Farm contractors who spray small, wet or steep fields need a drone that two people can carry from a van, open at the field edge and keep flying all day. We want the airframe for it: a folding eight-rotor crop sprayer frame with liquid storage, battery bays and internal wiring. Drives, propellers, packs, pumps and nozzles are bought separately.

Between flights, one person swaps packs and lifts out the liquid, full or empty, without spilling. Folding and locking need no tools. The frame meets pesticide drift, washing down, sun, dust and damp heat up to 45 °C. A 28 mm camera may be added at the nose. It is a middle-priced product: cost matters, but not above a safe flight.

| Item | Target or limit |
|---|---|
| Volume | 3,000 a year |
| Take-off mass | 55 kg |
| Liquid | 22 L |
| Airframe without liquid | 16 kg at most |
| Any liquid load lifted by hand | 15 kg at most |
| Propellers | 760 mm across, at least 30 mm between tips |
| Full thrust | 147 N per rotor |
| Drive mount | clamps on a round 40 mm seat; motor axis 45 mm beyond its end |
| Standing height | 750 mm at most |
| Folded, without drives | within 1.2 m square |
| Free height under the body | 200 mm at least |
| Landing | three times standing weight, shared by both sides |
| Packs | two, 90 × 163 mm in plan, 4.3 kg each, 44.4 V |
| Current, both packs together | 150 A in hover, 480 A for seconds |
| Main spray hose | 8 mm outside |

---

## What eight rotors ask of the frame

Hover takes 55 × 9.81 / 8 = 67 N per rotor. Full thrust is 147 N, so that sizes the arms. The other case is landing: 3 × 55 × 9.81 / 4 = 405 N on each of four legs.

Eight 760 mm propellers with a safe gap need a ring of about 1.06 m radius. The motor axes then stand at least 811 mm apart, which leaves 51 mm between tips. The frame must carry that ring, yet fold to 1.2 m.

## Choices that shape the layout

| Question | Taken | Set aside, and why |
|---|---|---|
| Liquid | two 11 L tanks, fore and aft | one tank: 22 kg of liquid alone breaks the 15 kg limit |
| Arms | four inner arms, each forking to two tubes | eight long arms: eight roots and openings in the body instead of four |
| Fold | horizontal, round the body | downward: the motor axis is 575 mm from the hinge, which is only 460 mm above ground; upward: 460 + 530 = 990 mm high |
| Lock | threaded sleeve round the joint | side latch: quicker, but it closes the joint at one place only |
| Body | two identical end frames on two beams | one moulding 600 mm long: 2.5 times the tool area |

The tanks stand 198 mm either side of the middle and the packs 115 mm to left and right, so balance holds as the tanks empty together. With one tank full and the other empty, the rotors must trim 108 N × 0.198 m = 21 N·m. Electronics fill the centre.

## The folding joint

At the hinge, full thrust gives 147 N × 0.575 m = 85 N·m. The 40 × 37 mm carbon tube sees 76 N·m where it leaves its cradle, or 45 MPa.

The fork holds an open, threaded cradle. A lug bonded to the tube carries the rest of the thread and the hinge eye. A sleeve with a 50 × 6 mm thread screws over both, and its cone closes them on the tube. About five turns free it, then it slides along the tube.

The 6 mm pin runs in two bronze bushes. If it carried the whole moment, the fork's ears, 52 mm apart at their middles, would each take 1.6 kN, or 34 MPa over 6 × 7.9 mm. Cradle and sleeve share that load. Disc springs under the pin's head give friction that keeps a folded tube parked.

On each side of the body one tube parks close in and its neighbour outside it. The outer tube's end lies 520 mm from the middle, so the folded frame is 1.04 m square.

## Getting 220 N·m into the body

Two rotors bend each arm's root with 2 × 147 N × 0.743 m = 218 N·m. The inner arm is an octagonal extrusion, 48 mm across flats with a 4 mm wall. It sees about 40 MPa through its screw hole. The flats stop it turning.

Each root lies between two aluminium clamp halves with four M5 bolts. The bolts pull through steel sleeves and washers, because nylon under preload would creep. A rib under the arm's inner end takes the downward reaction.

Lengthwise, each 80 × 35 mm side beam takes about 220 N·m × cos 45° = 156 N·m, or 16 MPa through its cable slot. Across the body the moment runs through the end frame's back wall. Its free edge is in compression, so lintels and two stays a side support it.

## Legs and ground clearance

Two bent 20 × 2 mm tubes form the skids, 608 mm apart and 800 mm long over the bends. At 405 N per leg, the outer bolt hole sees about 405 N × 137 mm / 318 mm³ = 175 MPa, against a yield of 240. Foam sleeves soften the touch-down.

## Tanks that lift out full

Each tank's shoulder rests on the rim of a well, and its lower part hangs through with 1.5 mm clearance a side. Whether that covers moulding tolerance and the bulge of a full, warm tank is to be worked out, and the well widened if not. The 8 mm hose pushes into a cartridge and its end lifts a spring-loaded poppet. Pulled out, it lets the poppet shut. The tank then stands on its own 37 mm feet, which clear the outlet by only about 4 mm: too little on wet soil, so they must be longer.

## Current and cables

Each pack feeds about 75 A in hover and 240 A at the peak. Its socket is rated 110 A, with 300 A peak, and its board terminals 250 A. Each drive draws up to 60 A through a connector rated for exactly that peak.

A heavy-copper board shares out the current. Motor leads run inside arms and tubes. Folding draws up to 23 mm × 2.02 rad = 46 mm of lead, so they lie in waves. There is no main fuse, since one blown fuse would stop every rotor; pulling both plugs isolates the aircraft. A short could still set the wires on fire, so each pack needs its own slow fuse at its socket, rated to pass the 240 A peak and, if the other alone blows, the whole 150 A of hover until landing. A short that both packs feed blows both fuses, and all rotors stop. Which fuse passes these currents, and where a hand can reach it, is still to be worked out.

## Materials and processes at 3,000 a year

| Pieces | Material | Process and what it asks |
|---|---|---|
| End frames, bays, tub, forks, lugs, leg sockets, socket holders | PA6-GF30 | moulding: draft, ribs, cored lumps; undrafted strips where tubes seat |
| Lock sleeves | PA6-GF30 | moulded; thread, cone and seal groove turned in one chucking |
| Shells, panels, covers | ASA | moulding, 2.5 mm walls; withstands sun |
| Beams, inner arms, backing strips | aluminium 6063-T6 | extruded, sawn, drilled, anodised |
| Root clamps | aluminium 7075-T6 | extruded, sawn, drilled, anodised |
| Skids | aluminium 6061-T6 | bent soft, then aged |
| Shelves, camera plate, retainers | aluminium 5052-H32 | laser-cut; camera plate bent |
| Tanks | HDPE | blow moulding, 3.5 mm wall |
| Tank caps, valve bodies | PP | moulded, then turned |
| Hinge pins | stainless 304 | cold-headed, thread rolled |

Carbon tubes, bushes, disc springs, connectors and screws are bought.

## Building and repairing it

Beams are bonded and screwed into the end frames. Arms slide in from outside and are clamped. Tub, bays, board and finished leads follow; slit grommets close round the leads. Then come electronics, cover, skids, forks, tubes, shells and tanks.

With its drive unplugged, a broken tube comes off with one nut and pin and slides off over its lead.

## Check against the brief

| Target | Verdict |
|---|---|
| Liquid 22 L | to be tested by filling: I estimate 11.6 L to the brim of each tank, which leaves 0.6 L of air; a tank 20 mm shallower would lose about 280 cm² × 2 cm = 0.56 L and have next to no air space |
| Airframe ≤ 16 kg | met, 14.3 kg, which leaves 1.7 kg for the changes named here |
| Take-off 55 kg | to be weighed once drives are chosen: with propellers and spray gear they must stay within the 10.1 kg that frame, liquid and packs leave, less what the changes named here will weigh |
| Hand load ≤ 15 kg | met, about 12.5 kg |
| Carried by two | met without liquid and packs: (14.3 + 10.1) / 2 = 12.2 kg each |
| Tip gap ≥ 30 mm | met, 51 mm |
| Height ≤ 750 mm | met, 661 mm over the tank handles |
| Folded ≤ 1.2 m | met, 1.04 m |
| Free height ≥ 200 mm | met, 237 mm under the tank feet |
| Drive seat, packs, hose, camera | met: 40 mm tube; 8 mm cartridge; 31 mm inside the camera's bracket. Packs not shown: 0.3 mm play a side at the guides must still be checked against the tolerances of pack and bay |
| Current | drive connectors met by rating, with no reserve; terminals have 4 %, but only if the packs share evenly, so they need a higher rating; one 110 A socket would carry 150 A until landing, so it must be larger; heating of board, wires and sockets to be tested |
| No tools to fold | met: the sleeves turn by hand; but friction alone keeps them tight in flight, so each needs a catch |
| Full thrust | missed: warm and damp, the back wall has too little reserve against buckling until its strip is sized; then to be tested |
| Landing | level, to be tested; with one end first, missed: two legs carry 810 N each, or 350 MPa by the sum above. Even a 4 mm wall would leave about 250 MPa, over the yield of 240, so the skids need a wider tube, with leg sockets and foam to suit |
| No spill; drift, washing, sun, dust, damp heat | to be tested |
| Cost at 3,000 a year | not costed; pieces, tools and assembly must be priced before release |
| Safe flight | missed: straps for tanks and packs, the packs' fuses, guards for their wires, catches for the sleeves and the back wall's strip are still to be designed |

Weak spots, open until changed or agreed with the buyer:

- **Back wall:** in warm, damp nylon I estimate its buckling load at only 1.5 times full thrust. Its collapse would bring the aircraft down, so the free edge needs an aluminium strip, to be sized and then load-tested warm and damp.
- **Root clamps:** I estimate 215 MPa beside the screw hole. 6061-T6, with a yield of 240, would be too close for a part that holds two rotors, and a thicker wall would meet the pack's wires, which pass 0.3 mm above it (and need a guard there against chafing). So the clamps are 7075-T6, which yields at about 460. It corrodes sooner, and when wet it can crack under the bolts' standing pull, so they are anodised after drilling, and the washing and damp-heat tests must include them bolted up and end with a search for cracks.
- **Setting up:** eight sleeves at five turns each are slower than latches; whether that is quick enough, the buyer must say.
- **Tank handle:** the filler pushes it about 45 mm inward of the tank's middle, so a full tank hangs askew and needs a second hand to steady it. The handle must move over the tank's middle, with the filler out of its way.
- **Tanks and packs:** gravity alone holds them. The bay floor has slots for a strap; the tanks have nothing. All four could be thrown out over people, so each needs a strap with a hand-worked buckle, and the end frames need anchors for the tanks' straps. Where the straps run, and what pull they and their anchors must stand, is still to be worked out.
- **Drains:** the electronics tub has drain holes and is not watertight, so the finished board must be varnished, with its sockets and terminals masked.

Still missing from the model that follows, and holding up its release: straps, fuses, the back wall's strip and the other changes named here.

design.py (build123d, millimetres) builds the pieces and their assembly, and ends with product, the parts list, where each made piece names the folder of its shop programs. Its other words: bodies: what moves as one, the first standing still; joins: how the copies of a body hold; joints: a tree, each at 0 in the pose drawn; after: joints that move first; holds_by: the pair that keeps a setting, or hand, or load; lifts_off: kept on by its weight, or free to be pulled out; stops: copies that meet at the end of a range; springs: their two ends; cables: drawn only; order: each copy with the way it comes from, and how far; show: about six seconds of the product at work; comes_out: pulls right out; carries: the load of its use; yearly: how many are made in a year; spec: the ratings, loads, sizes and flows of such a product; drives: what moves each axis; tools: tool points with their payload. Part 1 of 3:

FILE: design.py
"""Airframe of an eight-rotor crop sprayer: two lift-out tanks, two battery bays and eight folding motor tubes."""

import math
from functools import cache
from itertools import pairwise

from build123d import *


# Body pieces are drawn about the middle of the arm plane, for the end at +y and the side at +x.
ARM_HEIGHT = 460
DRAFT, LEAST_DRAFT = 1.0, 0.6
SKIN = 2.5  # wall of covers and small mouldings
CLEAR = {3: 3.4, 4: 4.5, 5: 5.5}
INSERT_LENGTH = {3: 5, 4: 8, 5: 9}
TAPPING_D, TAPPING_LENGTH, TAPPING_PILOT, TAPPING_CLEAR = 2.9, 9.5, 2.3, 3.2

# End frame
FRAME_TOP, FRAME_BOTTOM, FRAME_WALL = 46, -42, 3.5
FRAME_FLOOR = FRAME_BOTTOM + FRAME_WALL
FRAME_BACK, FRAME_NOSE, FRAME_SIDE = 86, 300, 205
SOCKET_MOUTH, SOCKET_INSIDE = 60, 161
FRAME_FLANK = [(FRAME_SIDE, 128), (225, 170), (163, 232), (88, FRAME_NOSE)]
RIB = 2.4
WELL_GAP, WELL_WALL = 1.5, 3
TOWER_HALF, TUB_SCREWS = 17, [(-7, 98), (7, 98)]
WINDOW_X, WINDOW_Z, WINDOW_SIZE, WINDOW_R, CHANNEL_Y = 36, 13.5, (24, 44), 8, 106  # cable way into the tub
LINTEL = [(15, 0), (17, 6), (56, 6), (68, 0)]  # over each window, for the back wall carries the arms' moment across the body
STAY_X, STAY_FRONT, STAY_TIE_TOP = (66, 105), 100, -9  # ribs that keep the back wall from buckling, tied to the well under the leads
WAYS = [WINDOW_Z + 10 * (k - 1.5) for k in range(4)]  # two motor leads, and above them a pack's wires or two spare ways
LEAD_D, WIRE_D, WAY_D, GROMMET_LENGTH, GROMMET_FLANGE_T = 8, 8.5, 7.4, 5.5, 1.5  # the grommet grips each cable
GROMMET_GRIP, GROMMET_SLIT = 0.6, 0.6
HARNESS_WINDOW, HARNESS_Z = (26, 34), 20  # where a pack's wires leave the end of the beam
CAMERA_WAY, CAMERA_WAY_D = (33.5, 10), 12
DRAIN_D = 4
DRAINS = [(60, 100), (86, 102), (140, 105), (118, 195), (120, 245), (82, 280), (42, 289), (10, 290), (174, 202), (202, 174), (187, 187), (118, 168),
          (156, 125), (187, 155), (194, 125)]  # one in each cell of the floor, clear of leg socket and battery bay
NOSE_RIBS, NOSE_PADS, CAMERA_SCREW_Z = (-62, -22, 22, 62), (-45, 0, 45), (-2, 22)

# Side beam: extrusion 80 x 35, thick where it is tapped
BEAM_X, BEAM_Z, BEAM_W, BEAM_H, BEAM_WALL, BEAM_LAND, BEAM_END = 182.5, 2, 35, 80, 2.2, 5, 115
BEAM_TOP, BEAM_BOTTOM = BEAM_Z + BEAM_H / 2, BEAM_Z - BEAM_H / 2
BEAM_SCREWS = [(70, 1), (70, -1), (102, -1)]  # y, and the face: top or bottom
HARNESS_SLOT = (20, 35, 5)  # under the holder; a finished lead passes it with its lugs on
SEAT_W, SEAT_FIT, SEAT_RAMP = 6, 0.1, 4  # undrafted strips that bear on the tube in a socket, with a lead-in
PROFILE_FIT = 0.25  # a side, for the scatter of an extrusion and its moulded socket; epoxy fills the gap

# Inner arm and its root; u runs out along the arm, v across it
ARM_ANGLE, ARM_FLATS, ARM_FACE, ARM_WALL, ARM_INNER_FACE = 45, 48, 24, 4, 26
ARM_START, ARM_END = 190, 527
CLAMP_START, CLAMP_LENGTH, CLAMP_HALF, CLAMP_WALL = 214, 48, 39, 4
CLAMP_UNDER, CLAMP_OVER, CLAMP_GAP = 9.5, 18.5, 0.5
CLAMP_SHOULDER = 7.5  # the slanted wall, which the bolts bend; they are tightened to 3 N m
CLAMP_BOLT_U, CLAMP_BOLT_V = (222, 254), 33
CLAMP_BOLTS = [(u, k * CLAMP_BOLT_V) for u in CLAMP_BOLT_U for k in (-1, 1)]
CLAMP_MIDDLE = CLAMP_START + CLAMP_LENGTH / 2
LIMITER, CLAMP_WASHER, CLAMP_BOSS_D = (8, 5.3, 15), (15, 5.3, 1.2), 14  # the bolts' preload runs through metal only
CLAMP_SEAT = -CLAMP_OVER - LIMITER[2]
CHEEK_V, CHEEK_KNEE, CHEEK_TOP = 41.5, 209, 30  # a deep rib, square to well and corner wall, that takes the bolts' lift
HEEL_U, HEEL_T, EYE_FIT = 193, 4.2, 0.5  # under thrust the arm bears down on the heel rib; its eye in the wall is clear
COLLAR_U, COLLAR_D, COLLAR_LENGTH, COLLAR_GRIP = 279.5, 72, 8, 0.8

# Fork, drawn about the middle between its two pins
PIN_U, PIN_V, SPREAD = 535, 41.7, 41.5
END_FOLD, SIDE_FOLD = 105.5, 115.5  # until the tube lies on the nose panel, or on the flank of the far end frame
FORK_MOUTH, FORK_NOSE, FORK_WING, FORK_HALF = -78, 41, -42, 28
FORK_SEAT = ARM_END - PIN_U
FORK_TOP_SCREWS, FORK_SIDE_SCREWS = (-61, -15), (-64, -20)
EAR_R, EAR_TOP, EAR_INSIDE = 7.5, 30, 22.1
DISC, DISC_CONE, DISCS = (12.5, 6.2, 0.7), 0.05, 2  # nested disc springs, 1.0 high when free, press the ears on the bushes with 1.5 kN
PIN_SEAT = EAR_TOP + DISCS * DISC[2] + DISC_CONE
PIN_NUT_SEAT = -EAR_TOP - CLAMP_WASHER[2]  # the same large washer as on the clamp bolts keeps the nut from sinking into the ear
ANTENNA_SEAT, ANTENNA_D, ANTENNA_DEPTH = 18, 26, 2
ANTENNA_WAY = 6.5  # through the lower deck: a drain, and the way of an antenna's cable into the arm
FORK_RIB_V, FORK_RIB_H, FORK_GUSSET = 12.5, 1.5, [(FORK_WING + 2, 27.5), (-60, 14)]
FORK_POCKETS = [  # depth and outline
    (2.8, [(-38, 17), (-24, 17), (-24, 34.5), (-38, 27.5)]),
    (2.8, [(-21.5, 17), (-12, 17), (-12, 40.5), (-21.5, 35.8)]),
    (3.2, [(-9.5, 14.5), (2, 14.5), (2, 33.5), (-9.5, 33.5)]),
    (2.8, [(4.5, 14.5), (12, 14.5), (12, 33.5), (10, 35.5), (4.5, 32)]),
    (4.5, [(14.5, 15), (27.5, 15), (14.5, 30)]),
    (2.8, [(34, 2), (38, 2), (38, 4.5), (30.5, 12.8), (28.8, 11.5)]),
]

# Hinge; s runs out along the tube from the pin, t from the tube's axis toward the pin
TUBE_D, TUBE_BORE, TUBE_END, TUBE_ROOT, TUBE_MITRE = 40, 37, 530, 12, 17  # seat of 40 mm motor clamps
PIN_OFFSET, PIN_D, PIN_BORE, PIN_HEAD, PIN_SOCKET, PIN_THREAD = 23, 6, 6.05, (12, 3.5), (4, 2.3), 5
PIN_TAIL = 11  # from the shoulder, through washer and lock nut
FORK_FACE, CRADLE_END, CRADLE_LIP, CRADLE_FIT = 7, 60, 6, 0.05
LUG_ARC, LUG_GAP = 150, 0.8  # degrees
EYE_R, EYE_HALF = 7, 21
BUSH_D, BUSH_SEAT, BUSH_LENGTH, BUSH_FLANGE = 8, 7.91, 10, (12, 1)  # captive by its flange
LUG_SCREWS, LUG_SCREW_T = (17, 44), 22.8
STRIP_START, STRIP_LENGTH, STRIP_HALF, STRIP_DEPTH = 11, 39, 6, 4.5
STRIP_R = TUBE_BORE / 2 - 0.1  # a film of epoxy on glass scrim keeps the aluminium off the carbon

# Lock thread, 50 x 6 with 60 degree flanks, and its sleeve
LOCK_PITCH, LOCK_CREST, LOCK_ROOT, LOCK_GAP = 6, 25, 23.2, 0.2
LOCK_START, LOCK_TURNS, LOCK_FLAT = 15, 4, 1.8
CONE_START, CONE_SLOPE, TAKE_UP = 46, 0.12, 2  # the sleeve can go so much further, and close the noses by 0.24
SLEEVE_START, SLEEVE_CONE, SLEEVE_LIP = FORK_FACE + TAKE_UP, CONE_START + TAKE_UP + 0.5, CRADLE_END + TAKE_UP + 0.5
SLEEVE_END, SLEEVE_R, SLEEVE_NECK, SLEEVE_FLANGE = 70, 28, 24.5, 26
SLEEVE_WAIST, SLEEVE_LIP_R, SLEEVE_RIBS, SLEEVE_RELIEF = 48, 20.25, 6, 40
WIPER_S, WIPER_CORD, WIPER_GROOVE_R, WIPER_GROOVE_W = 66, 1.5, 21.25, 2.1

# Landing gear
SKID_D, SKID_WALL, SKID_X, SKID_STRAIGHT, SKID_BEND = 20, 2, 304, 330, 60
LEG_LEAN, LEG_RAKE = 21, 34
FOAM_D, FOAM_START, FOAM_LENGTH, FOAM_GRIP = 55, 122, 206, 2
LEG_SEAT, LEG_SOCKET_LENGTH, LEG_SOCKET_D, LEG_BOLTS = 14, 64, 27, (46, 57)
LEG_FLANGE, LEG_FLANGE_T, LEG_SCREW_PITCH, LEG_PAD = (54, 52), 5.3, 40, 14.5

# Centre tub, cover and battery bays
TUB_X, TUB_Y, TUB_BOTTOM, TUB_FLANGE_X, TUB_TOP = 61, 85.5, -76, 68, 49
TUB_FLOOR, TUB_DRAIN_D, TUB_DRAINS = TUB_BOTTOM + SKIN, 3, [(x, y) for x in (-51, 51) for y in (-75, 75)]
PUMP_SCREWS = [(x, y) for x in (-26, 26) for y in (-50, -14, 14, 50)]  # four for each pump's bracket under the tub
COVER_KEY, COVER_KEY_D = (-64.5, 40), 3  # lets the cover on only with its chevrons to the nose
GASKET_T, GASKET_FITTED, GASKET_W, GASKET_R = 2, 1.3, 3.2, 2  # closed-cell foam
COVER_BASE, COVER_SHOULDER, COVER_TOP, COVER_ROOF, COVER_FLANGE_T = TUB_TOP + GASKET_FITTED, 128, 147, 37, 3
COVER_SCREWS = [(x, y) for x in (-64.5, 64.5) for y in (-79, 79)]
COVER_PLATE = [(24, -80), (24, -50), (34, -33), (34, 33), (24, 50), (24, 80)]
CHEVRON_PITCH = 50
BAY_X, BAY_SIZE, BAY_BOTTOM, BAY_FLANGE_T = 115, (94, 169), -121, 3
PACK_SIZE, PACK_PLAY, BAY_GUIDES = (90, 163), 0.3, (30, 60)  # ribs guide a 12-cell 16 Ah pack down to the floor
BAY_BEAM_SCREWS, BAY_FRAME_SCREW = (-20, 20), 97
BAY_GUSSETS, BAY_GUSSET_PITCH = 6, 20

# Battery socket (QS8) in its holder on the beam
HOLDER_BASE, HOLDER_BASE_T, HOLDER_HEIGHT, HOLDER_LEDGE = (35, 68), 3, 42, 14
HOLDER_SCREWS = [(x, y) for x in (-12.5, 12.5) for y in (-29, 29)]
HOLDER_CHEEK_Y, HOLDER_CHEEK_H, HOLDER_END_SCREW = 17.5, 26, 24
SOCKET_SIZE, SOCKET_NOSE, SOCKET_POLES = (17, 32), (13, 28), 7.5
RETAINER_SCREW, RETAINER_T, HOLDER_SLOTS = 21.5, 1.5, (21, 34)
RETAINER_OUTLINE, RETAINER_WINDOW = (SOCKET_SIZE[0] + 5, 2 * RETAINER_SCREW + 9, 5), (SOCKET_NOSE[0] + 0.6, SOCKET_NOSE[1] + 0.6, 3)

# End shell: corners of its facets, and outlines seen from the end
SHELL_CREST, SHELL_CHIN, SHELL_BROW = (0, 345, 68), (0, 328, -46), (0, 327, 97)
SHELL_CHEEK, SHELL_JAW, SHELL_TIP, SHELL_TEMPLE = (69, 328, 70), (92, 305, -46), (181, 228, 95), (97, 286, 108)
SHELL_EDGE = [(0, -46), (92, -46), (163, -13), (172, 43), (175, 46), (181, 95), (173, 105), (101, 107), (95, 110), (76, 110), (57, 102), (0, 97)]
SHELL_RECESS, RECESS_DEPTH, RECESS_BEVEL = [(101, -27), (160, -6), (174, 88), (80, 62)], 3, 17
PANEL_EDGE = [(0, -50), (89, -50), (64, 63), (0, 65)]
PANEL_SCREWS = [(x * k, z) for x, z in ((66, 21), (70, -26)) for k in (-1, 1)]
PANEL_PLAQUE = [(0, -12), (26, -12), (31, -17), (52, -17), (60, -6), (56, 18), (48, 25), (24, 25), (19, 20), (0, 20)]
PANEL_LOUVRES, LOUVRE_STEP = [(33, 68), (47, 65)], (20, 25, 4)  # height and half length; where each steps up, and by how much
PANEL_RIBS = [(7, 57, 74), (-17, 54, 80)]  # height, and from where to where
PANEL_CHIN = [(0, -44), (64, -44), (64, -31), (30, -31), (25, -27), (0, -27)]
KNOCK_OUT_Z, KNOCK_OUT_D, KNOCK_OUT_WEB = 4, 16, 1  # a tear groove inside the plaque, for the camera's lens
SHELL_BOSS_Z, SHELL_SIDE_SCREW = 25, (112, -2)
CAMERA_BRACKET = dict(width=34, height=36, reach=17, thick=1.5, radius=2, pivot=11, corner=3)  # takes a 28 mm camera

# Cover over each arm root
POD_PEAK, POD_FRONT, POD_CORNER, POD_KNEE, POD_HEEL = (145, 93, 99), (179, 216, 85), (224, 169, 51), (205, 128, 51), (184, 92, 51)
POD_SCREW = (202, 138)
POD_TAB, POD_TAB_T, POD_TAB_DEPTH, POD_TAB_PLAY, POD_TAB_LEAD = 6, 1.6, 5, 0.3, 3  # two tabs keep it from turning on its screw

# Tank
TANK_WALL, TANK_EDGE = 3.5, 10
TANK_SEAT, TANK_FLOOR, TANK_TOP, TANK_BACK = 53, -187, 153, 91
TANK_PLAN = [(0, TANK_BACK), (142, 94), (176, 216), (66, 297), (0, 319)]
TANK_LOW_PLAN = [(0, 114), (72, 116), (102, 146), (102, 240), (70, 273), (0, 280)]
TANK_ROOF = [
    [(0, 100, TANK_TOP), (0, 240, TANK_TOP), (66, 100, 150)],
    [(66, 100, 150), (66, 230, 148), (142, 100, 137)],
    [(124, 110, 140), (142, 94, 133), (176, 216, 117)],
    [(174, 217, 112), (66, 297, 108), (56, 240, 148)],
    [(66, 297, 108), (0, 319, 105), (0, 268, 150)],
]
TANK_SCOOP, SCOOP_DEPTH = [(110, 262, 116), (117, 156, 139), (152, 136, 127)], 3
TANK_RIDGE = [(20, 215, 157), (62, 231, 150.5), (58, 238, 150.5), (17, 222, 157)]
FLUTE_Y, FLUTE_R, FLUTE_DEPTH, FLUTE_TOP = 193, 60, 3.5, 30
HANDLE_PATH, HANDLE_SIZE, HANDLE_BEND, HANDLE_BLEND = [(109, 160), (111, 191.5), (195, 191.5), (204, 160)], (29, 19), 14, 3
HANDLE_POSTS = [((93.5, 134), (104, 117)), ((187, 228), (191, 202))]  # their reach in y at foot and head
CAP_TOP, CAP_TILT, CAP_D, CAP_HEIGHT, CAP_LOBES = (0, 281, 176), 10, 100, 19, 12
NECK_D, NECK_RIM, NECK_FOOT, NECK_BLEND = 88, -4.6, -85, 16
NECK_PITCH, OUTLET_PITCH = 5, 4
NECK_THREAD = (NECK_D, 2, NECK_PITCH, -19, 0.4)  # diameter, depth, pitch, height at 0 degrees, and the cap's play a side
THREAD_TURNS, THREAD_FLAT, THREAD_FLANK, THREAD_BACKLASH = 2, 1.4, 15, 0.3
RELIEF_STEP, LINER_GRIP = 0.2, 0.6  # a cap's floor stays as moulded
CAP_WALL, CAP_GASKET_T = 3, 2.5  # a foam liner, which a hand can squeeze to 1.6
VENT_D, VENT_STEM, VENT_BARB, VENT_POCKET, VENT_HOLES = 12, 3, 4.2, (10, 1.2), (6, 3.7, 1.6)  # count, radius and size of the holes
OUTLET_Y, OUTLET_D, OUTLET_RIM, SUMP_FLOOR, SUMP_D = 198, 32, -213, -201, 96
OUTLET_THREAD = (OUTLET_D, 1.5, OUTLET_PITCH, 0.8, 0.3)
OUTLET_GASKET_T, OUTLET_GASKET_FITTED = 2, 1.7
OUTLET_CAP_D, OUTLET_GRIP = 42, 11
FEET, FOOT_HEIGHT, FOOT_WALL, FOOT_RIB = [(74, 252, -30), (74, 141, -140)], 37, 2, -10  # x, y and turn of each pair

# Outlet valve, drawn about the outlet's rim: the hose, pushed home through its cartridge, lifts the poppet
HOSE_D, CARTRIDGE_D, CARTRIDGE_LENGTH, CARTRIDGE_GRIP = 8, 13, 13, 0.1  # push-in cartridge for the 8 x 6 main hose
VALVE_BASE = -OUTLET_GASKET_FITTED - 2
VALVE_FLANGE_D, VALVE_STEP_D, VALVE_STEP, VALVE_D, VALVE_TOP, VALVE_BORE = 31.5, 21, 4, 17.6, 18.9, 9.6
VALVE_SEAT, SEAT_ANGLE = 15.7, 30
BARB_Z, BARB_H, BARB_W, BARB_REACH = 7, 3, 5, 0.7
POPPET_SEAL, GROOVE_W = (7, 2), 2.1
POPPET_D, POPPET_HEAD, POPPET_STEM, POPPET_LIFT, POPPET_PLAY = 13, 20.4, 4, 5, 0.25
POPPET_TIP, POPPET_LIP = VALVE_BASE + CARTRIDGE_LENGTH + 0.2, VALVE_SEAT - 1.3
STRAINER_TOP, STRAINER_WALL, STRAINER_SLOT = 46.5, 1.5, 2
SPRING_D, SPRING_WIRE, SPRING_COILS, SPRING_FREE = 9, 1.0, 14, 37  # 15 N shut and 21 N open
SPRING_FITTED = STRAINER_TOP - STRAINER_WALL - POPPET_HEAD

# Distribution board and avionics tower
BOARD_SIZE, BOARD_R, BOARD_T, BOARD_Z = (92, 130), 4, 2.0, -55
BOARD_TOP = BOARD_Z + BOARD_T
BOARD_SCREWS = [(x, y) for x in (-40, 40) for y in (-60, -10, 10, 60)]
MOTOR_ROWS, THROTTLE_X = (50, 38), 22
MOTOR_SOCKETS = [(k * WINDOW_X, end * y) for end in (-1, 1) for k in (-1, 1) for y in MOTOR_ROWS]
TERMINAL_SIZE, TERMINAL_H, TERMINAL_DEPTH, TERMINAL_PINS, TERMINAL_PITCH = 16, 13.5, 11.5, 6, 2.54
TERMINAL_HOLE, TERMINAL_GRIP = 1.475, 0.05  # plated press-fit holes, 1.6 across their corners
LUG_T, LUG_W, LUG_REACH, LUG_H, WASHER_T = 2, 14, 14, 20, 0.5
BATTERY_PADS = [(WINDOW_X - LUG_REACH, y) for y in (22, -22)]  # plus and minus, so far apart that no two lugs meet, however they turn
AUX_SOCKET, SIGNAL_SOCKET, PUMP_HEADER = (28, -59), (0, 0), (0, 56)
PUMP_SOCKET, PUMP_THREAD, PUMP_FLANGE, PUMP_NUT = (-26, 70), (16, 1.5, 12), (20, 5), (19, 4)  # M12 L-coded panel socket
XT60_POLES, LEAD_HOLE = 7.2, 4.5
XT60_SIZE, XT60_SOCKET_H, XT60_PLUG_H, XT60_DEPTH = (16, 8.4), 12, 14, 7
POSTS, PILLAR_W, PILLAR_TOP, POST_LENGTH = [(x, y) for x in (-53, 53) for y in (-26, 26)], 8.5, 40, 30  # the tub's walls carry the tower
SHELF_SIZE, SHELF_R, SHELF_T, RISER_Y = (114, 88), 8, 2, 57  # short, so that the plugs stay in reach
SHELF_Z = (PILLAR_TOP, PILLAR_TOP + SHELF_T + POST_LENGTH)
CONTROLLER_SIZE, POWER_MODULE_SIZE, HUB_SIZE, RECEIVER_SIZE = (48, 73, 23), (54, 35, 15), (60, 35, 15), (16, 40, 12)
MODULE_Y, RECEIVER_X = 25, 40


def tan(angle):
    return math.tan(math.radians(angle))


def sin(angle):
    return math.sin(math.radians(angle))


def cos(angle):
    return math.cos(math.radians(angle))


def whole(half):
    """An outline from its half at +x."""
    return [*half, *[(-x, y) for x, y in reversed(half) if x]]


def rect(w, h, x=0, y=0):
    return [(x - w / 2, y - h / 2), (x + w / 2, y - h / 2), (x + w / 2, y + h / 2), (x - w / 2, y + h / 2)]


def octagon(flats, face):
    a, b = flats / 2, face / 2
    return whole([(b, -a), (a, -b), (a, b), (b, a)])


def hexagon(flats):
    return [(flats / 2 / cos(30) * cos(a), flats / 2 / cos(30) * sin(a)) for a in range(0, 360, 60)]


def anticlockwise(points):
    area = sum(a[0] * b[1] - a[1] * b[0] for a, b in zip(points, [*points[1:], points[0]]))
    return list(points) if area > 0 else list(reversed(points))


def grown(points, by):
    """The outline with each side moved outward."""
    corners = [Vector(p) for p in anticlockwise(points)]
    moved = []
    for k, corner in enumerate(corners):
        a, b = ((q - p).normalized().cross(Vector(0, 0, 1)) for p, q in ((corners[k - 1], corner), (corner, corners[(k + 1) % len(corners)])))
        moved.append(tuple(corner + (a + b) * (by / (1 + a.dot(b))))[:2])
    return moved


def sketch(points, plane=Plane.XY, r=0):
    face = Face(Wire.make_polygon(anticlockwise(points)))
    return plane * (face.fillet_2d(r, face.vertices()) if r else face)


def prism(points, z0, z1, draft=0, r=0, plane=Plane.XY):
    """The outline at z0, narrowing toward z1 by the draft."""
    if not draft:
        return Solid.extrude(sketch(points, plane.offset(z0), r), plane.z_dir * (z1 - z0))
    less = abs(z1 - z0) * tan(draft)
    ends = sketch(points, plane.offset(z0), r), sketch(grown(points, -less), plane.offset(z1), r and r - less)
    return Solid.make_loft([end.outer_wire() for end in ends], ruled=True)


def rod(d, z0, z1, at=(0, 0), draft=0, plane=Plane.XY):
    """A round boss or hole of diameter d at z0, narrowing toward z1 by the draft."""
    base = Plane(plane.from_local_coords((*at, z0)), plane.x_dir, plane.z_dir * (1 if z1 > z0 else -1))
    height = abs(z1 - z0)
    return Solid.make_cone(d / 2, d / 2 - height * tan(draft), height, base) if draft else Solid.make_cylinder(d / 2, height, base)


def rib(a, b, top, bottom, thick=RIB):
    """An upright rib from a to b that thickens toward its root."""
    side = (Vector(b) - Vector(a)).normalized().cross(Vector(0, 0, thick / 2))
    return prism([tuple(p)[:2] for p in (Vector(a) + side, Vector(b) + side, Vector(b) - side, Vector(a) - side)], top, bottom, -LEAST_DRAFT)


def both(*solids):
    return [s for solid in solids for s in (solid, solid.mirror(Plane.YZ))]


def facet(a, b, c, inside):
    """The plane through three corners, facing away from a point inside."""
    normal = (Vector(b) - Vector(a)).cross(Vector(c) - Vector(a))
    return Plane(a, z_dir=normal if normal.dot(Vector(a) - Vector(inside)) > 0 else -normal)


def walls(points, z=0, draft=0):
    """Planes on the sides of an outline at z, which lean in above it by the draft."""
    corners = [Vector(*p, z) for p in anticlockwise(points)]
    return [Plane(a, z_dir=(b - a).normalized().cross(Vector(0, 0, 1)) + Vector(0, 0, tan(draft)))
            for a, b in zip(corners, [*corners[1:], corners[0]])]


def paired(planes):
    flip = lambda v: (-v.X, v.Y, v.Z)
    return [*planes, *(Plane(flip(p.origin), z_dir=flip(p.z_dir)) for p in planes)]


def faceted(planes, inset=0, r=0):
    """The solid inside the planes, less an inset, with its edges rounded to r less the inset."""
    solid = Solid.make_box(1000, 1000, 1000, Plane((-500, -500, -500)))
    for plane in planes:
        solid = solid.split(plane.offset(-(r or inset)), Keep.BOTTOM)
    return solid.offset_3d(None, r - inset) if r else solid


def helix_turn(section, pitch, z, start=0, arc=360):
    """An arc of a right-handed thread; its section of (radius, height) stands at z where the angle is 0."""
    z += pitch * start / 360
    path = Wire([Edge.make_helix(pitch, pitch * arc / 360, section[0][0], center=(0, 0, z))])
    return Rot(0, 0, start) * Solid.sweep(sketch([(r, z + h) for r, h in section], Plane.XZ), path, is_frenet=True)


def vee(r_tip, r_base, flat, flank=30):
    half = flat / 2 + abs(r_base - r_tip) * tan(flank)
    return [(r_tip, -flat / 2), (r_base, -half), (r_base, half), (r_tip, flat / 2)]


def teeth(r_tip, r_base, flat, pitch, turns, flank=30):
    """The section of several turns of a thread, with the roots between them."""
    tip, base, other_base, other_tip = vee(r_tip, r_base, flat, flank)
    return [(r, h + k * pitch) for k in range(turns) for r, h in (base, tip, other_tip, other_base)]


ALONG_X = Plane.YZ
ALONG_Y = Plane((0, 0, 0), x_dir=(1, 0, 0), z_dir=(0, -1, 0))  # sketch in x and z; heights count toward -y
ROOT = Rot(0, 0, ARM_ANGLE)
HINGE = Pos(0, PIN_V, 0) * Rot(0, 0, SPREAD) * Pos(0, -PIN_OFFSET, 0)
FLIPS = (Rot(0, 0, 0), Rot(180, 0, 0))
TUBE_AXIS = Location(ALONG_X)
CAP_PLACE = Pos(CAP_TOP) * Rot(-CAP_TILT, 0, 0)

SKID_Z = FOAM_D / 2 - ARM_HEIGHT
LEG_RISE = (FRAME_BOTTOM - SKID_Z) / cos(LEG_LEAN)
LEG_LENGTH = (LEG_RISE - SKID_BEND * (1 + sin(LEG_RAKE))) / cos(LEG_RAKE)
LEG_TOP = (SKID_X - LEG_RISE * sin(LEG_LEAN), SKID_STRAIGHT + SKID_BEND * cos(LEG_RAKE) - LEG_LENGTH * sin(LEG_RAKE), FRAME_BOTTOM)
LEG_TURN = math.degrees(math.atan2(sin(LEG_LEAN) * cos(LEG_RAKE), sin(LEG_RAKE)))
LEG_SLANT = math.degrees(math.acos(cos(LEG_LEAN) * cos(LEG_RAKE)))
LEG_PLACES = [Pos(k * LEG_TOP[0], *LEG_TOP[1:]) * Rot(0, 0, -k * LEG_TURN) for k in (1, -1)]
LEG_AXIS = Plane((0, 0, 0), x_dir=(1, 0, 0), z_dir=(0, sin(LEG_SLANT), -cos(LEG_SLANT)))
LEG_SCREWS = rect(LEG_SCREW_PITCH, LEG_SCREW_PITCH)
SKID_PLACE = Pos(SKID_X, 0, SKID_Z) * Rot(0, -LEG_LEAN, 0)


def spot(place, *point):
    return tuple((place * Pos(*point)).position)


def way(place, *direction):
    return tuple(Vector(spot(place, *direction)) - place.position)


# ---------------------------------------------------------------- body


def frame_outline():
    return whole([(SOCKET_INSIDE, FRAME_BACK), (SOCKET_INSIDE, SOCKET_MOUTH), (FRAME_SIDE, SOCKET_MOUTH), *FRAME_FLANK])


def frame_outside():
    return prism(frame_outline(), FRAME_TOP, FRAME_BOTTOM, LEAST_DRAFT)


def well(wall=0, top=TANK_SEAT + 5, bottom=FRAME_BOTTOM - 1):
    """The shaft that the tank hangs through; it widens downward."""
    return prism(grown(whole(TANK_LOW_PLAN), WELL_GAP + wall), TANK_SEAT + 5, bottom, -LEAST_DRAFT) & prism(rect(600, 800), bottom, top)


def tower(wall=0):
    """The hollow pier between back wall and well, on which the tub hangs."""
    back, front = FRAME_BACK + 2.2 + 2 * bool(wall), TANK_LOW_PLAN[0][1] - WELL_GAP - 2.2 - 2 * bool(wall)
    return prism(rect(2 * (TOWER_HALF - wall), front - back, 0, (front + back) / 2), FRAME_TOP - wall, FRAME_BOTTOM - bool(wall),
                 -LEAST_DRAFT * (1 if wall else 0.9))


def seat_strip(start, end, height):
    """A strip along x that stands out of a socket's drafted wall; the ramp before its start leads the tube in."""
    side = [(start - SEAT_RAMP, height + 1), (start, height), (end, height), (end, height + 4), (start - SEAT_RAMP, height + 4)]
    return prism(side, -SEAT_W / 2, SEAT_W / 2, plane=ALONG_Y)


def beam_core(end=SOCKET_MOUTH - 5):
    """The beam's socket, and the window in its end wall."""
    core = prism(rect(BEAM_W + 2 * PROFILE_FIT, BEAM_H + 2 * (PROFILE_FIT + SEAT_FIT), BEAM_X, BEAM_Z), -BEAM_END, -end, -LEAST_DRAFT, plane=ALONG_Y)
    window = prism(rect(*HARNESS_WINDOW, BEAM_X, HARNESS_Z), -BEAM_END - FRAME_WALL - 1, 1 - BEAM_END, -DRAFT, WINDOW_R, ALONG_Y)
    strip = seat_strip(SOCKET_MOUTH + SEAT_RAMP + 1, BEAM_END + 1, BEAM_H / 2 + PROFILE_FIT)
    corner = BEAM_W / 2 - SEAT_W / 4
    return core + window - [Pos(BEAM_X + x, 0, BEAM_Z) * Rot(0, 0, 90) * flip * strip for flip in FLIPS for x in (-corner, 0, corner)]


def window_core(y0=FRAME_BACK + 5, y1=FRAME_BACK - 8):
    return prism(rect(*WINDOW_SIZE, WINDOW_X, WINDOW_Z), -y0, -y1, -DRAFT, WINDOW_R, ALONG_Y)


def arm_core(end=FRAME_FLANK[1][0]):
    """The arm's opening in the slanted wall; its core draws along x."""
    inner, outer = COLLAR_U - FRAME_WALL - 1.5, COLLAR_U
    eye = [(((inner, outer)[v > 0] + v) * sin(ARM_ANGLE), z) for v, z in grown(octagon(ARM_FLATS, ARM_FACE), EYE_FIT)]
    return prism(eye, FRAME_FLANK[2][0], end, -LEAST_DRAFT, plane=ALONG_X).split(Plane(ROOT * TUBE_AXIS).offset(inner), Keep.TOP)


def frame_underside_holes():
    """Nut pockets of the clamp bolts, seats for the inserts of leg socket and battery bay, and the core of the root cover's boss."""
    holes = [ROOT * rod(CLAMP_WASHER[0] + 0.6, CLAMP_SEAT, FRAME_BOTTOM - 1, at, -DRAFT) for at in CLAMP_BOLTS]
    holes += [LEG_PLACES[0] * rod(6, -1, INSERT_LENGTH[5] + 2, at) for at in LEG_SCREWS]
    holes += [rod(5, FRAME_BOTTOM - 1, FRAME_BOTTOM + INSERT_LENGTH[4] + 2, (BAY_X, BAY_FRAME_SCREW)),
              rod(5, FRAME_BOTTOM - 1, FRAME_BOTTOM + 50, POD_SCREW, LEAST_DRAFT)]
    return both(*holes)


def shell_planes():
    inside = (0, 200, 30)
    corners = [(SHELL_CREST, SHELL_CHEEK, SHELL_CHIN), (SHELL_CHEEK, SHELL_JAW, SHELL_TIP),
               (SHELL_CREST, SHELL_CHEEK, SHELL_BROW), (SHELL_CHEEK, SHELL_TIP, SHELL_TEMPLE)]
    return [facet(*three, inside) for three in corners]


def on_shell(x, z, inset=0):
    """The y of the end shell's facets."""
    return min((p.z_dir.dot(p.origin) - inset - p.z_dir.X * abs(x) - p.z_dir.Z * z) / p.z_dir.Y for p in shell_planes())


def shell_side_screw(k=1):
    x, z = SHELL_SIDE_SCREW
    normal = shell_planes()[1].z_dir
    return Plane((k * x, on_shell(x, z, RECESS_DEPTH), z), z_dir=(k * normal.X, normal.Y, normal.Z))


def nose_at(z):
    return FRAME_NOSE - (FRAME_TOP - z) * tan(LEAST_DRAFT)


def frame_pilots():
    """Where tapping screws for shell and camera plate enter: planes that face outward."""
    nose = [(NOSE_PADS[0], SHELL_BOSS_Z), (NOSE_PADS[2], SHELL_BOSS_Z), *((NOSE_PADS[1], z) for z in CAMERA_SCREW_Z)]
    return [*(Plane((x, nose_at(z), z), z_dir=(0, 1, 0)) for x, z in nose), *(shell_side_screw(k).offset(-SKIN) for k in (1, -1))]


def camera_way():
    return Plane((CAMERA_WAY[0], nose_at(CAMERA_WAY[1]), CAMERA_WAY[1]), z_dir=(0, 1, 0))


def shell_pad():
    """The pad on the frame's flank that the shell's cheek is screwed to, and the relief that thins it above the screw."""
    seat, z = shell_side_screw().offset(-SKIN), SHELL_SIDE_SCREW[1]
    across = Plane((*tuple(seat.origin)[:2], 0), x_dir=Vector(0, 0, 1).cross(seat.z_dir), z_dir=(0, 0, 1))
    pad = prism(rect(7.2, 20, 0, -6), FRAME_TOP, z - 5, LEAST_DRAFT, plane=across).split(seat, Keep.BOTTOM)
    return pad, prism(rect(9, 10, 0, -4.5), z + 5, FRAME_TOP + 1, -LEAST_DRAFT, plane=across)


def clamp_room():
    """Clears the ribs under the lower half of a root clamp, which lies on its four bosses."""
    *_, flank, back = clamp_section()[:7]
    section = grown(whole([(back[0], -back[1]), (flank[0] + 2, 2 - flank[1])]), CLAMP_GAP)
    return prism(section, CLAMP_START - 1, CLAMP_START + CLAMP_LENGTH + 1, plane=ALONG_X)


@cache
def make_end_frame(drilled=True):
    socket = SOCKET_INSIDE + FRAME_WALL
    room = grown(whole([(socket, FRAME_BACK), (socket, BEAM_END), (FRAME_SIDE, BEAM_END), *FRAME_FLANK]), -FRAME_WALL)
    floor, rail, (inner, outer) = FRAME_FLOOR - 1, CLAMP_BOLT_V, CLAMP_BOLT_U
    pad, relief = shell_pad()
    well_x, well_front = TANK_LOW_PLAN[2][0] + WELL_GAP + 2, TANK_LOW_PLAN[-1][1] - 2
    with BuildPart() as frame:
        add(frame_outside())
        add(prism(room, FRAME_TOP, FRAME_FLOOR, LEAST_DRAFT), mode=Mode.SUBTRACT)
        # Well wall, with a rim that follows the underside of the tank's shoulder
        add(well(WELL_WALL, bottom=floor) - faceted(paired([tank_underside(TANK_SEAT)])))
        # Pier of the tub, and lintels over its windows
        add(tower())
        lintel = rib((0, FRAME_BACK + 1.9), (TUB_FLANGE_X, FRAME_BACK + 1.9), FRAME_TOP + 7, FRAME_TOP, FRAME_WALL - 0.5)
        add(both(lintel & prism([(x, FRAME_TOP + z) for x, z in LINTEL], 0, -FRAME_NOSE, plane=ALONG_Y)))
        # Stays of the back wall, with their ties across the channel
        for x in STAY_X:
            stay = rect(RIB, STAY_FRONT - FRAME_BACK - 2, x, (STAY_FRONT + FRAME_BACK + 2) / 2)
            add(both(prism(stay, FRAME_TOP, floor, -LEAST_DRAFT, 1), rib((x, STAY_FRONT - 5), (x, TANK_LOW_PLAN[2][1]), STAY_TIE_TOP, floor)))
        # Arm roots: heel rib from well to beam socket, stop, cheek, rails, ties and bolt bosses
        heel = [(HEEL_U, HEEL_U - x / cos(ARM_ANGLE)) for x in (well_x, SOCKET_INSIDE + 1)]
        deck, tie = -CLAMP_OVER - CLAMP_GAP, inner * sin(ARM_ANGLE) - rail * cos(ARM_ANGLE) - BEAM_END - 2
        root = [rib(*heel, -ARM_FACE / 2 - 1, floor), rib((HEEL_U, 6 - rail), (HEEL_U, rail - 6), -ARM_FACE / 2 - 1, floor, HEEL_T)]
        knee, leg = (CHEEK_KNEE, CHEEK_V), (CHEEK_KNEE - CHEEK_V - (well_x - 1) / cos(ARM_ANGLE)) / 2
        root += [rib(knee, end, CHEEK_TOP, floor) for end in ((COLLAR_U - 3, CHEEK_V), (CHEEK_KNEE - leg, CHEEK_V + leg))]
        root += [rod(RIB + 0.2, CHEEK_TOP, floor, knee, -LEAST_DRAFT), rib((ARM_START - 10, 0), (inner, 0), deck, floor)]
        root += [rib((inner, -rail), (outer, -rail), deck, floor), rib((outer, -rail), (outer + 4, -rail - 11), deck, floor, 4)]
        root += [rib((inner, -rail), (inner - tie * sin(ARM_ANGLE), -rail - tie * cos(ARM_ANGLE)), deck, floor, 4)]
        root += [rib((outer, v), (COLLAR_U - 3, v), -ARM_FLATS / 2 - 1, floor) for v in (-8, 8)]
        root += [rib((u, -rail), (u, rail), deck, floor) for u in CLAMP_BOLT_U]
        root += [rib((u, rail), (u, CHEEK_V), deck, floor, 8) for u in CLAMP_BOLT_U]
        root += [rod(CLAMP_BOSS_D, -CLAMP_OVER, floor, at, -LEAST_DRAFT) for at in CLAMP_BOLTS]
        root += [rod(CLAMP_WASHER[0] + 6, CLAMP_SEAT + 3, floor, at, -DRAFT) for at in CLAMP_BOLTS]
        add(both(*(ROOT * solid for solid in root)))
        # Ribs that tie the well to the outer wall, and bosses
        add([rib((x, well_front - 3), (x, FRAME_NOSE - 2.5), FRAME_TOP - 10, floor) for x in NOSE_RIBS])
        add([rib((x, FRAME_NOSE - 6), (x, FRAME_NOSE - 2.5), FRAME_TOP - 10, floor, 7) for x in NOSE_PADS])
        add(both(rib((well_x, 218), (152, 238), FRAME_TOP - 10, floor), rib((91, 253), (112, 274), FRAME_TOP - 10, floor)))
        add(both(*(LEG_PLACES[0] * rod(11, INSERT_LENGTH[5] + 4.5, 2, at, -DRAFT) for at in LEG_SCREWS)))
        add(both(rod(10, FRAME_BOTTOM + INSERT_LENGTH[4] + 4.5, floor, (BAY_X, BAY_FRAME_SCREW), -DRAFT)))
        stay = rib(POD_SCREW, (POD_SCREW[0] + 4.2, POD_SCREW[1] - 2), FRAME_TOP, floor, 5.2)
        add(both(rod(5.6, FRAME_TOP, floor, POD_SCREW, -LEAST_DRAFT), stay, pad - relief))
        add([well(), tower(WELL_WALL)], mode=Mode.SUBTRACT)
        add([rod(9.5, FRAME_TOP - 1, FRAME_TOP - INSERT_LENGTH[4] - 4, at, DRAFT) for at in TUB_SCREWS])
        # Seats of the arms and beams, and the cable ways
        add(both(ROOT * prism(octagon(ARM_FLATS, ARM_FACE), ARM_START, CLAMP_START - 1, plane=ALONG_X), ROOT * clamp_room()), mode=Mode.SUBTRACT)
        add(both(arm_core(), beam_core(), window_core()), mode=Mode.SUBTRACT)
        # Cored holes
        add(both(*(rod(DRAIN_D, FRAME_BOTTOM, FRAME_FLOOR, at) for at in DRAINS)), mode=Mode.SUBTRACT)
        add(frame_underside_holes(), mode=Mode.SUBTRACT)
        add(both(*(ROOT * rod(LIMITER[0] - 0.08, CLAMP_SEAT, -CLAMP_OVER, at) for at in CLAMP_BOLTS)), mode=Mode.SUBTRACT)
        add(both(*(rod(CLEAR[4], BEAM_Z, BEAM_Z + face * 50, (BEAM_X, y)) for y, face in BEAM_SCREWS)), mode=Mode.SUBTRACT)
        add([rod(5, FRAME_TOP, FRAME_TOP - INSERT_LENGTH[4] - 2, at) for at in TUB_SCREWS], mode=Mode.SUBTRACT)
        add(both(rod(TAPPING_PILOT, FRAME_TOP, FRAME_TOP - 10, POD_SCREW)), mode=Mode.SUBTRACT)
        if drilled:
            add([rod(TAPPING_PILOT, 1, -10, plane=plane) for plane in frame_pilots()], mode=Mode.SUBTRACT)
            add(rod(CAMERA_WAY_D, 1, -FRAME_WALL - 1, plane=camera_way()), mode=Mode.SUBTRACT)
    return frame.part


def beam_holes():
    """Place, direction, diameter and whether it is tapped."""
    top, bottom = BEAM_H / 2, -BEAM_H / 2
    holes = [((0, k * y, face * top), (0, 0, -face), 4, True) for y, face in BEAM_SCREWS for k in (-1, 1)]
    holes += [((0, y, bottom), (0, 0, 1), 4, True) for y in BAY_BEAM_SCREWS]
    holes += [((0, 0, bottom), (0, 0, 1), DRAIN_D, False)]  # a drain, for the sockets close both ends up to their windows
    return holes + [((x, y, top), (0, 0, -1), 3, True) for x, y in HOLDER_SCREWS]


def bored(holes, depth):
    return [rod(d, -1, depth, plane=Plane(at, (0, 1, 0) if along[0] else (1, 0, 0), along)) for at, along, d, _ in holes]


def make_side_beam():
    with BuildPart() as beam:
        with BuildSketch(Plane.XZ):
            Rectangle(BEAM_W, BEAM_H)
            Rectangle(BEAM_W - 2 * BEAM_WALL, BEAM_H - 2 * BEAM_LAND, mode=Mode.SUBTRACT)
        extrude(amount=BEAM_END, both=True)
        with BuildSketch(Plane.XY.offset(BEAM_H / 2)):
            RectangleRounded(*HARNESS_SLOT)
        extrude(amount=-BEAM_LAND, mode=Mode.SUBTRACT)
        add(bored(beam_holes(), BEAM_LAND + 1), mode=Mode.SUBTRACT)
    return beam.part


def bay_outside():
    return prism(grown(rect(*BAY_SIZE), SKIN), 0, BAY_BOTTOM - FRAME_BOTTOM, LEAST_DRAFT, 3 + SKIN)


def bay_guides():
    """Two ribs on the wall at +x and one on each end wall; each has a ramp at its top."""
    floor, (x, y), guides = BAY_BOTTOM - FRAME_BOTTOM + 2, BAY_GUIDES, []
    for turn, k, at in ((0, 0, y), (0, 0, -y), (90, 1, -x), (-90, 1, x)):
        face, wall = PACK_SIZE[k] / 2 + PACK_PLAY, BAY_SIZE[k] / 2
        side = [(face, floor), (wall + 1, floor), (wall + 1, -2), (wall, -2), (face + (-14 - floor) * tan(LEAST_DRAFT), -14)]
        guides.append(Rot(0, 0, turn) * (rib((face - 1, at), (wall + 1, at), 0, floor, 1.6) & prism(side, -100, 100, plane=ALONG_Y)))
    return guides


@cache
def make_battery_bay():
    depth, half, reach = BAY_BOTTOM - FRAME_BOTTOM, BAY_SIZE[0] / 2, BEAM_X - BAY_X
    ears = [(0, k * BAY_FRAME_SCREW) for k in (-1, 1)]
    bosses = [(reach, y) for y in BAY_BEAM_SCREWS]
    with BuildPart() as bay:
        add(bay_outside())
        with BuildSketch():
            RectangleRounded(30, 2 * BAY_FRAME_SCREW + 14, 6)
            with Locations((reach - 8, 0)):
                RectangleRounded(34, 2 * SOCKET_MOUTH - 6, 4)
        extrude(amount=-BAY_FLANGE_T)
        add([rod(10, 0, BEAM_BOTTOM - FRAME_BOTTOM, at, DRAFT) for at in bosses])
        # Gussets under the outer flange
        for k in range(BAY_GUSSETS):
            y = (k - (BAY_GUSSETS - 1) / 2) * BAY_GUSSET_PITCH
            blade = prism(rect(40, SKIN + 0.5, half + 15, y), -1, -50, LEAST_DRAFT)
            add(blade & prism([(half, -1), (reach + 2, -1), (half, -50)], -100, 100, plane=ALONG_Y))
        add(prism(rect(*BAY_SIZE), 0, depth + 3, LEAST_DRAFT, 3), mode=Mode.SUBTRACT)
        add(both(*bay_guides()))
        # Slots in the floor, for water and for a strap round the pack
        with BuildSketch(Plane.XY.offset(depth)):
            with GridLocations(28, 39, 3, 4):
                RectangleRounded(21, 32, 3)
        extrude(amount=3, mode=Mode.SUBTRACT)
        add([rod(CLEAR[4], -BAY_FLANGE_T, 5, at) for at in ears + bosses], mode=Mode.SUBTRACT)
    return bay.part


def tub_outside():
    return prism(rect(2 * TUB_X, 2 * TUB_Y), TUB_TOP, TUB_BOTTOM, LEAST_DRAFT, 2 + SKIN)

def tub_windows():
    core = window_core(FRAME_BACK - 6, FRAME_BACK + 2)
    return both(core), both(core.mirror(Plane.XZ))


def tub_flutes():
    """Cores out each pillar from outside."""
    return both(*(prism(rect(20, PILLAR_W - 2 * SKIN, x + 8.5, y), PILLAR_TOP - 9, TUB_BOTTOM - 1, -LEAST_DRAFT, 1.5) for x, y in POSTS if x > 0))


def pump_seats():
    return [rod(4, TUB_BOTTOM - 1, TUB_BOTTOM + INSERT_LENGTH[3] + 2, at) for at in PUMP_SCREWS]


@cache
def make_centre_tub():
    with BuildPart() as tub:
        add(tub_outside())
        with BuildSketch(Plane.XY.offset(FRAME_TOP)):
            RectangleRounded(2 * TUB_FLANGE_X, 2 * TUB_Y + 0.6, 2)
            RectangleRounded(2 * TOWER_HALF - 6, 2 * TUB_SCREWS[0][1] + 12, 5)
        extrude(amount=TUB_TOP - FRAME_TOP)
        add([rod(8, FRAME_TOP, TUB_TOP - 9, (math.copysign(abs(x) - 0.7, x), y), DRAFT) for x, y in COVER_SCREWS])
        add([rod(6, TUB_TOP, COVER_BASE, at) for at in COVER_SCREWS])  # stops that set the gasket's squeeze
        add(rod(COVER_KEY_D, TUB_TOP, COVER_BASE + COVER_FLANGE_T - 0.5, COVER_KEY, DRAFT))
        add(prism(grown(rect(2 * TUB_X, 2 * TUB_Y), -SKIN), TUB_TOP, TUB_FLOOR, LEAST_DRAFT, 2), mode=Mode.SUBTRACT)
        # Pillars of the lower shelf, and bosses of board and pumps
        pillars = [prism(rect(20, PILLAR_W, x + 10 - PILLAR_W / 2, y), PILLAR_TOP, TUB_FLOOR, -LEAST_DRAFT, 4) for x, y in POSTS if x > 0]
        add(both(*(pillar & tub_outside() for pillar in pillars)))
        add([rod(7.5, BOARD_Z, TUB_FLOOR, at, -DRAFT) for at in BOARD_SCREWS])
        add([rod(7.5, TUB_BOTTOM + INSERT_LENGTH[3] + 4, TUB_FLOOR, at, -DRAFT) for at in PUMP_SCREWS])
        add([*tub_flutes(), *pump_seats(), *(rod(3.8, BOARD_Z, TUB_FLOOR + 0.5, at, DRAFT) for at in BOARD_SCREWS)], mode=Mode.SUBTRACT)
        seats = ((COVER_BASE, COVER_SCREWS), (PILLAR_TOP, POSTS), (BOARD_Z, BOARD_SCREWS))
        add([rod(4, top, top - INSERT_LENGTH[3] - 2, at) for top, places in seats for at in places], mode=Mode.SUBTRACT)
        # A drain with a drip collar in each corner, which also lets the tub breathe, and the holes of the pump sockets
        add([rod(TUB_DRAIN_D + 4, TUB_BOTTOM, TUB_BOTTOM - 3, at, 5) for at in TUB_DRAINS])
        add([rod(TUB_DRAIN_D, TUB_BOTTOM - 3, TUB_FLOOR, at, -DRAFT) for at in TUB_DRAINS], mode=Mode.SUBTRACT)
        add([rod(PUMP_THREAD[0] + 0.3, TUB_BOTTOM, TUB_FLOOR, [k * v for v in PUMP_SOCKET]) for k in (1, -1)], mode=Mode.SUBTRACT)
        add([rod(CLEAR[4], FRAME_TOP, TUB_TOP, (x, k * y)) for x, y in TUB_SCREWS for k in (-1, 1)], mode=Mode.SUBTRACT)
        add([core for end in tub_windows() for core in end], mode=Mode.SUBTRACT)
    return tub.part


def make_grommet():  # it opens like a book round finished leads, and shuts a window through tub and frame
    with BuildPart() as grommet:
        add(prism(grown(rect(*WINDOW_SIZE), 2), -GROMMET_FLANGE_T, 0, r=WINDOW_R + 2))
        add(prism(grown(rect(*WINDOW_SIZE), GROMMET_GRIP), 0, GROMMET_LENGTH, r=WINDOW_R + GROMMET_GRIP))
        chamfer(grommet.edges().group_by(Axis.Z)[-1], 0.8)
        # Each way grips its cable over a short land, and widens behind it
        for z in WAYS:
            add([rod(WAY_D, -GROMMET_FLANGE_T, 1.5, (0, z - WINDOW_Z)), rod(WAY_D, 1.5, GROMMET_LENGTH, (0, z - WINDOW_Z), -8)], mode=Mode.SUBTRACT)
        # The slit, which the window's grip closes
        with Locations((0, WAYS[0] - WINDOW_Z)):
            Box(GROMMET_SLIT, WINDOW_SIZE[1], 3 * GROMMET_LENGTH, align=(Align.CENTER, Align.MIN, Align.CENTER), mode=Mode.SUBTRACT)
    return grommet.part


def make_blanking_plug():
    with BuildPart() as plug:
        add([rod(LEAD_D + 1.5, -GROMMET_FLANGE_T, -GROMMET_FLANGE_T - 1.5), rod(LEAD_D, -GROMMET_FLANGE_T, GROMMET_LENGTH)])
        chamfer(plug.edges().group_by(Axis.Z)[-1], 1)
    return plug.part


def make_cover_gasket():
    with BuildPart() as gasket:
        with BuildSketch():
            RectangleRounded(2 * TUB_X, 2 * TUB_Y, GASKET_R + GASKET_W)
            RectangleRounded(2 * (TUB_X - GASKET_W), 2 * (TUB_Y - GASKET_W), GASKET_R, mode=Mode.SUBTRACT)
        extrude(amount=GASKET_T)
    return gasket.part


def cover_body(inset=0):
    inside = (0, 0, 100)
    slope = facet((TUB_X - 1.4, -50, COVER_SHOULDER), (TUB_X - 1.4, 50, COVER_SHOULDER), (COVER_ROOF, 0, COVER_TOP), inside)
    corners = [facet((TUB_X - 1.4, k * 62, COVER_SHOULDER), (TUB_X - 1.4, k * 84, COVER_SHOULDER - 5), (COVER_ROOF - 6, k * 84, COVER_TOP), inside)
               for k in (-1, 1)]
    planes = [*walls(rect(2 * TUB_X, 2 * TUB_Y), COVER_BASE, DRAFT), *paired([slope, *corners]), Plane.XY.offset(COVER_TOP),
              Plane((0, 0, COVER_BASE - 20), z_dir=(0, 0, -1))]
    hollow = (80, 0, 150)
    scoop = [facet((47, -38, 139), (47, 38, 139), (50, 0, 128), hollow), facet((50, -38, 128), (50, 38, 128), (62, 0, 124), hollow)]
    scoop += [facet((47, k * 38, 139), (50, k * 36, 128), (61, k * 62, 127), hollow) for k in (-1, 1)]
    return (faceted(planes, inset, 4) - both(faceted(scoop, -inset))).split(Plane.XY.offset(COVER_BASE), Keep.TOP)


@cache
def make_centre_cover():
    with BuildPart() as cover:
        add(cover_body())
        add(prism(rect(2 * TUB_FLANGE_X, 2 * TUB_Y + 0.6), COVER_BASE, COVER_BASE + COVER_FLANGE_T, r=2))
        add(cover_body(SKIN), mode=Mode.SUBTRACT)
        add(prism(whole(COVER_PLATE), COVER_TOP - 0.5, COVER_TOP + 1, 10))
        # Chevrons that point to the nose
        with BuildSketch(Plane.XY.offset(COVER_TOP + 1)):
            with Locations(*[(0, k * CHEVRON_PITCH + row) for k in (-1, 0, 1) for row in (-5, 5)]):
                Polygon(*anticlockwise(whole([(0, -7), (12, 4), (12, 7), (0, -3)])), align=None)
        extrude(amount=-0.8, mode=Mode.SUBTRACT)
        add([rod(CLEAR[3], COVER_BASE, COVER_BASE + COVER_FLANGE_T, at) for at in [*COVER_SCREWS, COVER_KEY]], mode=Mode.SUBTRACT)
    return cover.part


@cache
def nose(inset=0):
    """The faceted end of the body, from which shell and panel are cut."""
    return faceted([*paired(shell_planes()), Plane((0, 200, 0), z_dir=(0, -1, 0))], inset)


def cheek_recess(inset=0):
    """The sunk field in the cheek at +x, with its bevelled border."""
    cheek = shell_planes()[1]
    corners = [Vector(x, on_shell(x, z), z) for x, z in SHELL_RECESS]
    middle = sum(corners, Vector()) / len(corners)
    bevels = []
    for a, b in pairwise([*corners, corners[0]]):
        out = (b - a).cross(cheek.z_dir).normalized()
        bevels.append(Plane(a, z_dir=out * math.copysign(sin(RECESS_BEVEL), out.dot(a - middle)) - cheek.z_dir * cos(RECESS_BEVEL)))
    return faceted([*bevels, Plane(middle - cheek.z_dir * RECESS_DEPTH, z_dir=-cheek.z_dir), cheek.offset(1)], -inset)


@cache
def shell_form(inset=0):
    return nose(inset) - both(cheek_recess(inset))


def through_nose(points, y0=205, y1=360):
    return prism(points, -y0, -y1, plane=ALONG_Y)


def peg(d, y0, y1, at, draft=0):
    return rod(d, -y0, -y1, at, draft, ALONG_Y)


def shell_boss_bores():
    seat = nose_at(SHELL_BOSS_Z) + SKIN
    return [peg(6.5, seat, 350, (x, SHELL_BOSS_Z), -DRAFT) for x in NOSE_PADS[::2]]


@cache
def make_end_shell(drilled=True):
    ledge = [(0, -41), (91, -41), (67.5, 66), (0, 68)]
    with BuildPart() as shell:
        add((shell_form() - shell_form(SKIN)) & through_nose(whole(SHELL_EDGE)))
        add(through_nose(whole(PANEL_EDGE)), mode=Mode.SUBTRACT)
        # Sunk floor behind the panel, with a window for the camera
        add(((nose(SKIN) - nose(2 * SKIN)) & through_nose(whole(ledge))) - through_nose(rect(64, 60, 0, 10)))
        add([peg(10.5, nose_at(SHELL_BOSS_Z) + 0.05, 350, (x, SHELL_BOSS_Z), -DRAFT) & nose(SKIN + 1) for x in NOSE_PADS[::2]])
        add([peg(6, on_shell(*at) - 11, 350, at, -DRAFT) & nose(SKIN + 1) for at in PANEL_SCREWS])
        add(shell_boss_bores(), mode=Mode.SUBTRACT)
        add([peg(TAPPING_CLEAR, 295, 310, (x, SHELL_BOSS_Z)) for x in NOSE_PADS[::2]], mode=Mode.SUBTRACT)
        add([peg(TAPPING_PILOT, 295, 350, at) for at in PANEL_SCREWS], mode=Mode.SUBTRACT)
        if drilled:
            add([rod(TAPPING_CLEAR, 1, -4, plane=shell_side_screw(k)) for k in (1, -1)], mode=Mode.SUBTRACT)
    return shell.part


def panel_outline():
    return grown(whole(PANEL_EDGE), -0.4)


@cache
def make_nose_panel():
    chin = SHELL_CHIN[2]
    above_chin = prism(rect(300, 900), chin, 100)
    with BuildPart() as panel:
        add((nose() - nose(SKIN)) & through_nose(panel_outline()) & above_chin)
        # Stepped louvres, plaque, chin and side ribs
        raised, (near, far, rise) = nose(-1.5) - nose(1), LOUVRE_STEP
        louvres = [[(0, z), (far, z), (far + rise, z + rise), (half, z + rise), (half - 1, z + 2 * rise), (near + rise, z + 2 * rise),
                    (near, z + rise), (0, z + rise)] for z, half in PANEL_LOUVRES]
        add([raised & through_nose(whole(half)) for half in (*louvres, PANEL_PLAQUE, PANEL_CHIN)])
        add([raised & side for z, x0, x1 in PANEL_RIBS for side in both(through_nose(rect(x1 - x0, 3, (x0 + x1) / 2, z)))])
        groove = peg(KNOCK_OUT_D, 300, 360, (0, KNOCK_OUT_Z)) - peg(KNOCK_OUT_D - 3, 300, 360, (0, KNOCK_OUT_Z))
        add(nose(KNOCK_OUT_WEB - 1.5) & groove, mode=Mode.SUBTRACT)
        # Lip that closes the gap under the nose
        add(prism(rect(168, 2.2, 0, chin + 2), -FRAME_NOSE - 1, -335, -LEAST_DRAFT, plane=ALONG_Y) & nose(1))
        for at in PANEL_SCREWS:
            add(peg(7, 300, on_shell(*at) + 0.5, at) - nose(1))
            add([peg(7.2, on_shell(*at) + 0.5, 360, at), peg(TAPPING_CLEAR, 300, 360, at)], mode=Mode.SUBTRACT)
    return panel.part


def pod_body(inset=0):
    inside = (180, 150, 50)
    roof = [facet(POD_PEAK, a, b, inside) for a, b in ((POD_FRONT, POD_CORNER), (POD_CORNER, POD_KNEE), (POD_KNEE, POD_HEEL))]
    plan = [(POD_PEAK[0] - 1, POD_HEEL[1]), POD_HEEL[:2], FRAME_FLANK[0], FRAME_FLANK[1], (POD_FRONT[0] - 1, sum(FRAME_FLANK[1]) - POD_FRONT[0] + 1)]
    *skirt, open_side = walls(plan, FRAME_TOP, DRAFT)
    return faceted([*roof, *skirt, open_side.offset(inset), Plane((0, 0, FRAME_TOP - inset), z_dir=(0, 0, -1))], inset)


def pod_counterbore():
    return rod(6.2, FRAME_TOP + SKIN, 80, POD_SCREW, -DRAFT)


def pod_tabs():
    """A rib that reaches down behind the frame's corner wall, and a tongue of the skirt beside the beam's socket."""
    wall, tip = sum(FRAME_FLANK[1]) * cos(ARM_ANGLE) - FRAME_WALL, FRAME_TOP - POD_TAB_DEPTH
    start = wall - POD_TAB_PLAY - POD_TAB
    web = ROOT * prism(rect(2 * POD_TAB, POD_TAB_T, start + POD_TAB), FRAME_TOP, POD_PEAK[2], -LEAST_DRAFT) & pod_body(1)
    front = ROOT * prism(rect(POD_TAB, POD_TAB_T, start + POD_TAB / 2), FRAME_TOP, tip, POD_TAB_LEAD)
    back = prism(rect(POD_TAB, SKIN, SOCKET_INSIDE - POD_TAB_PLAY - POD_TAB / 2, POD_HEEL[1] + SKIN / 2), FRAME_TOP, tip, POD_TAB_LEAD)
    return [web, front, back]
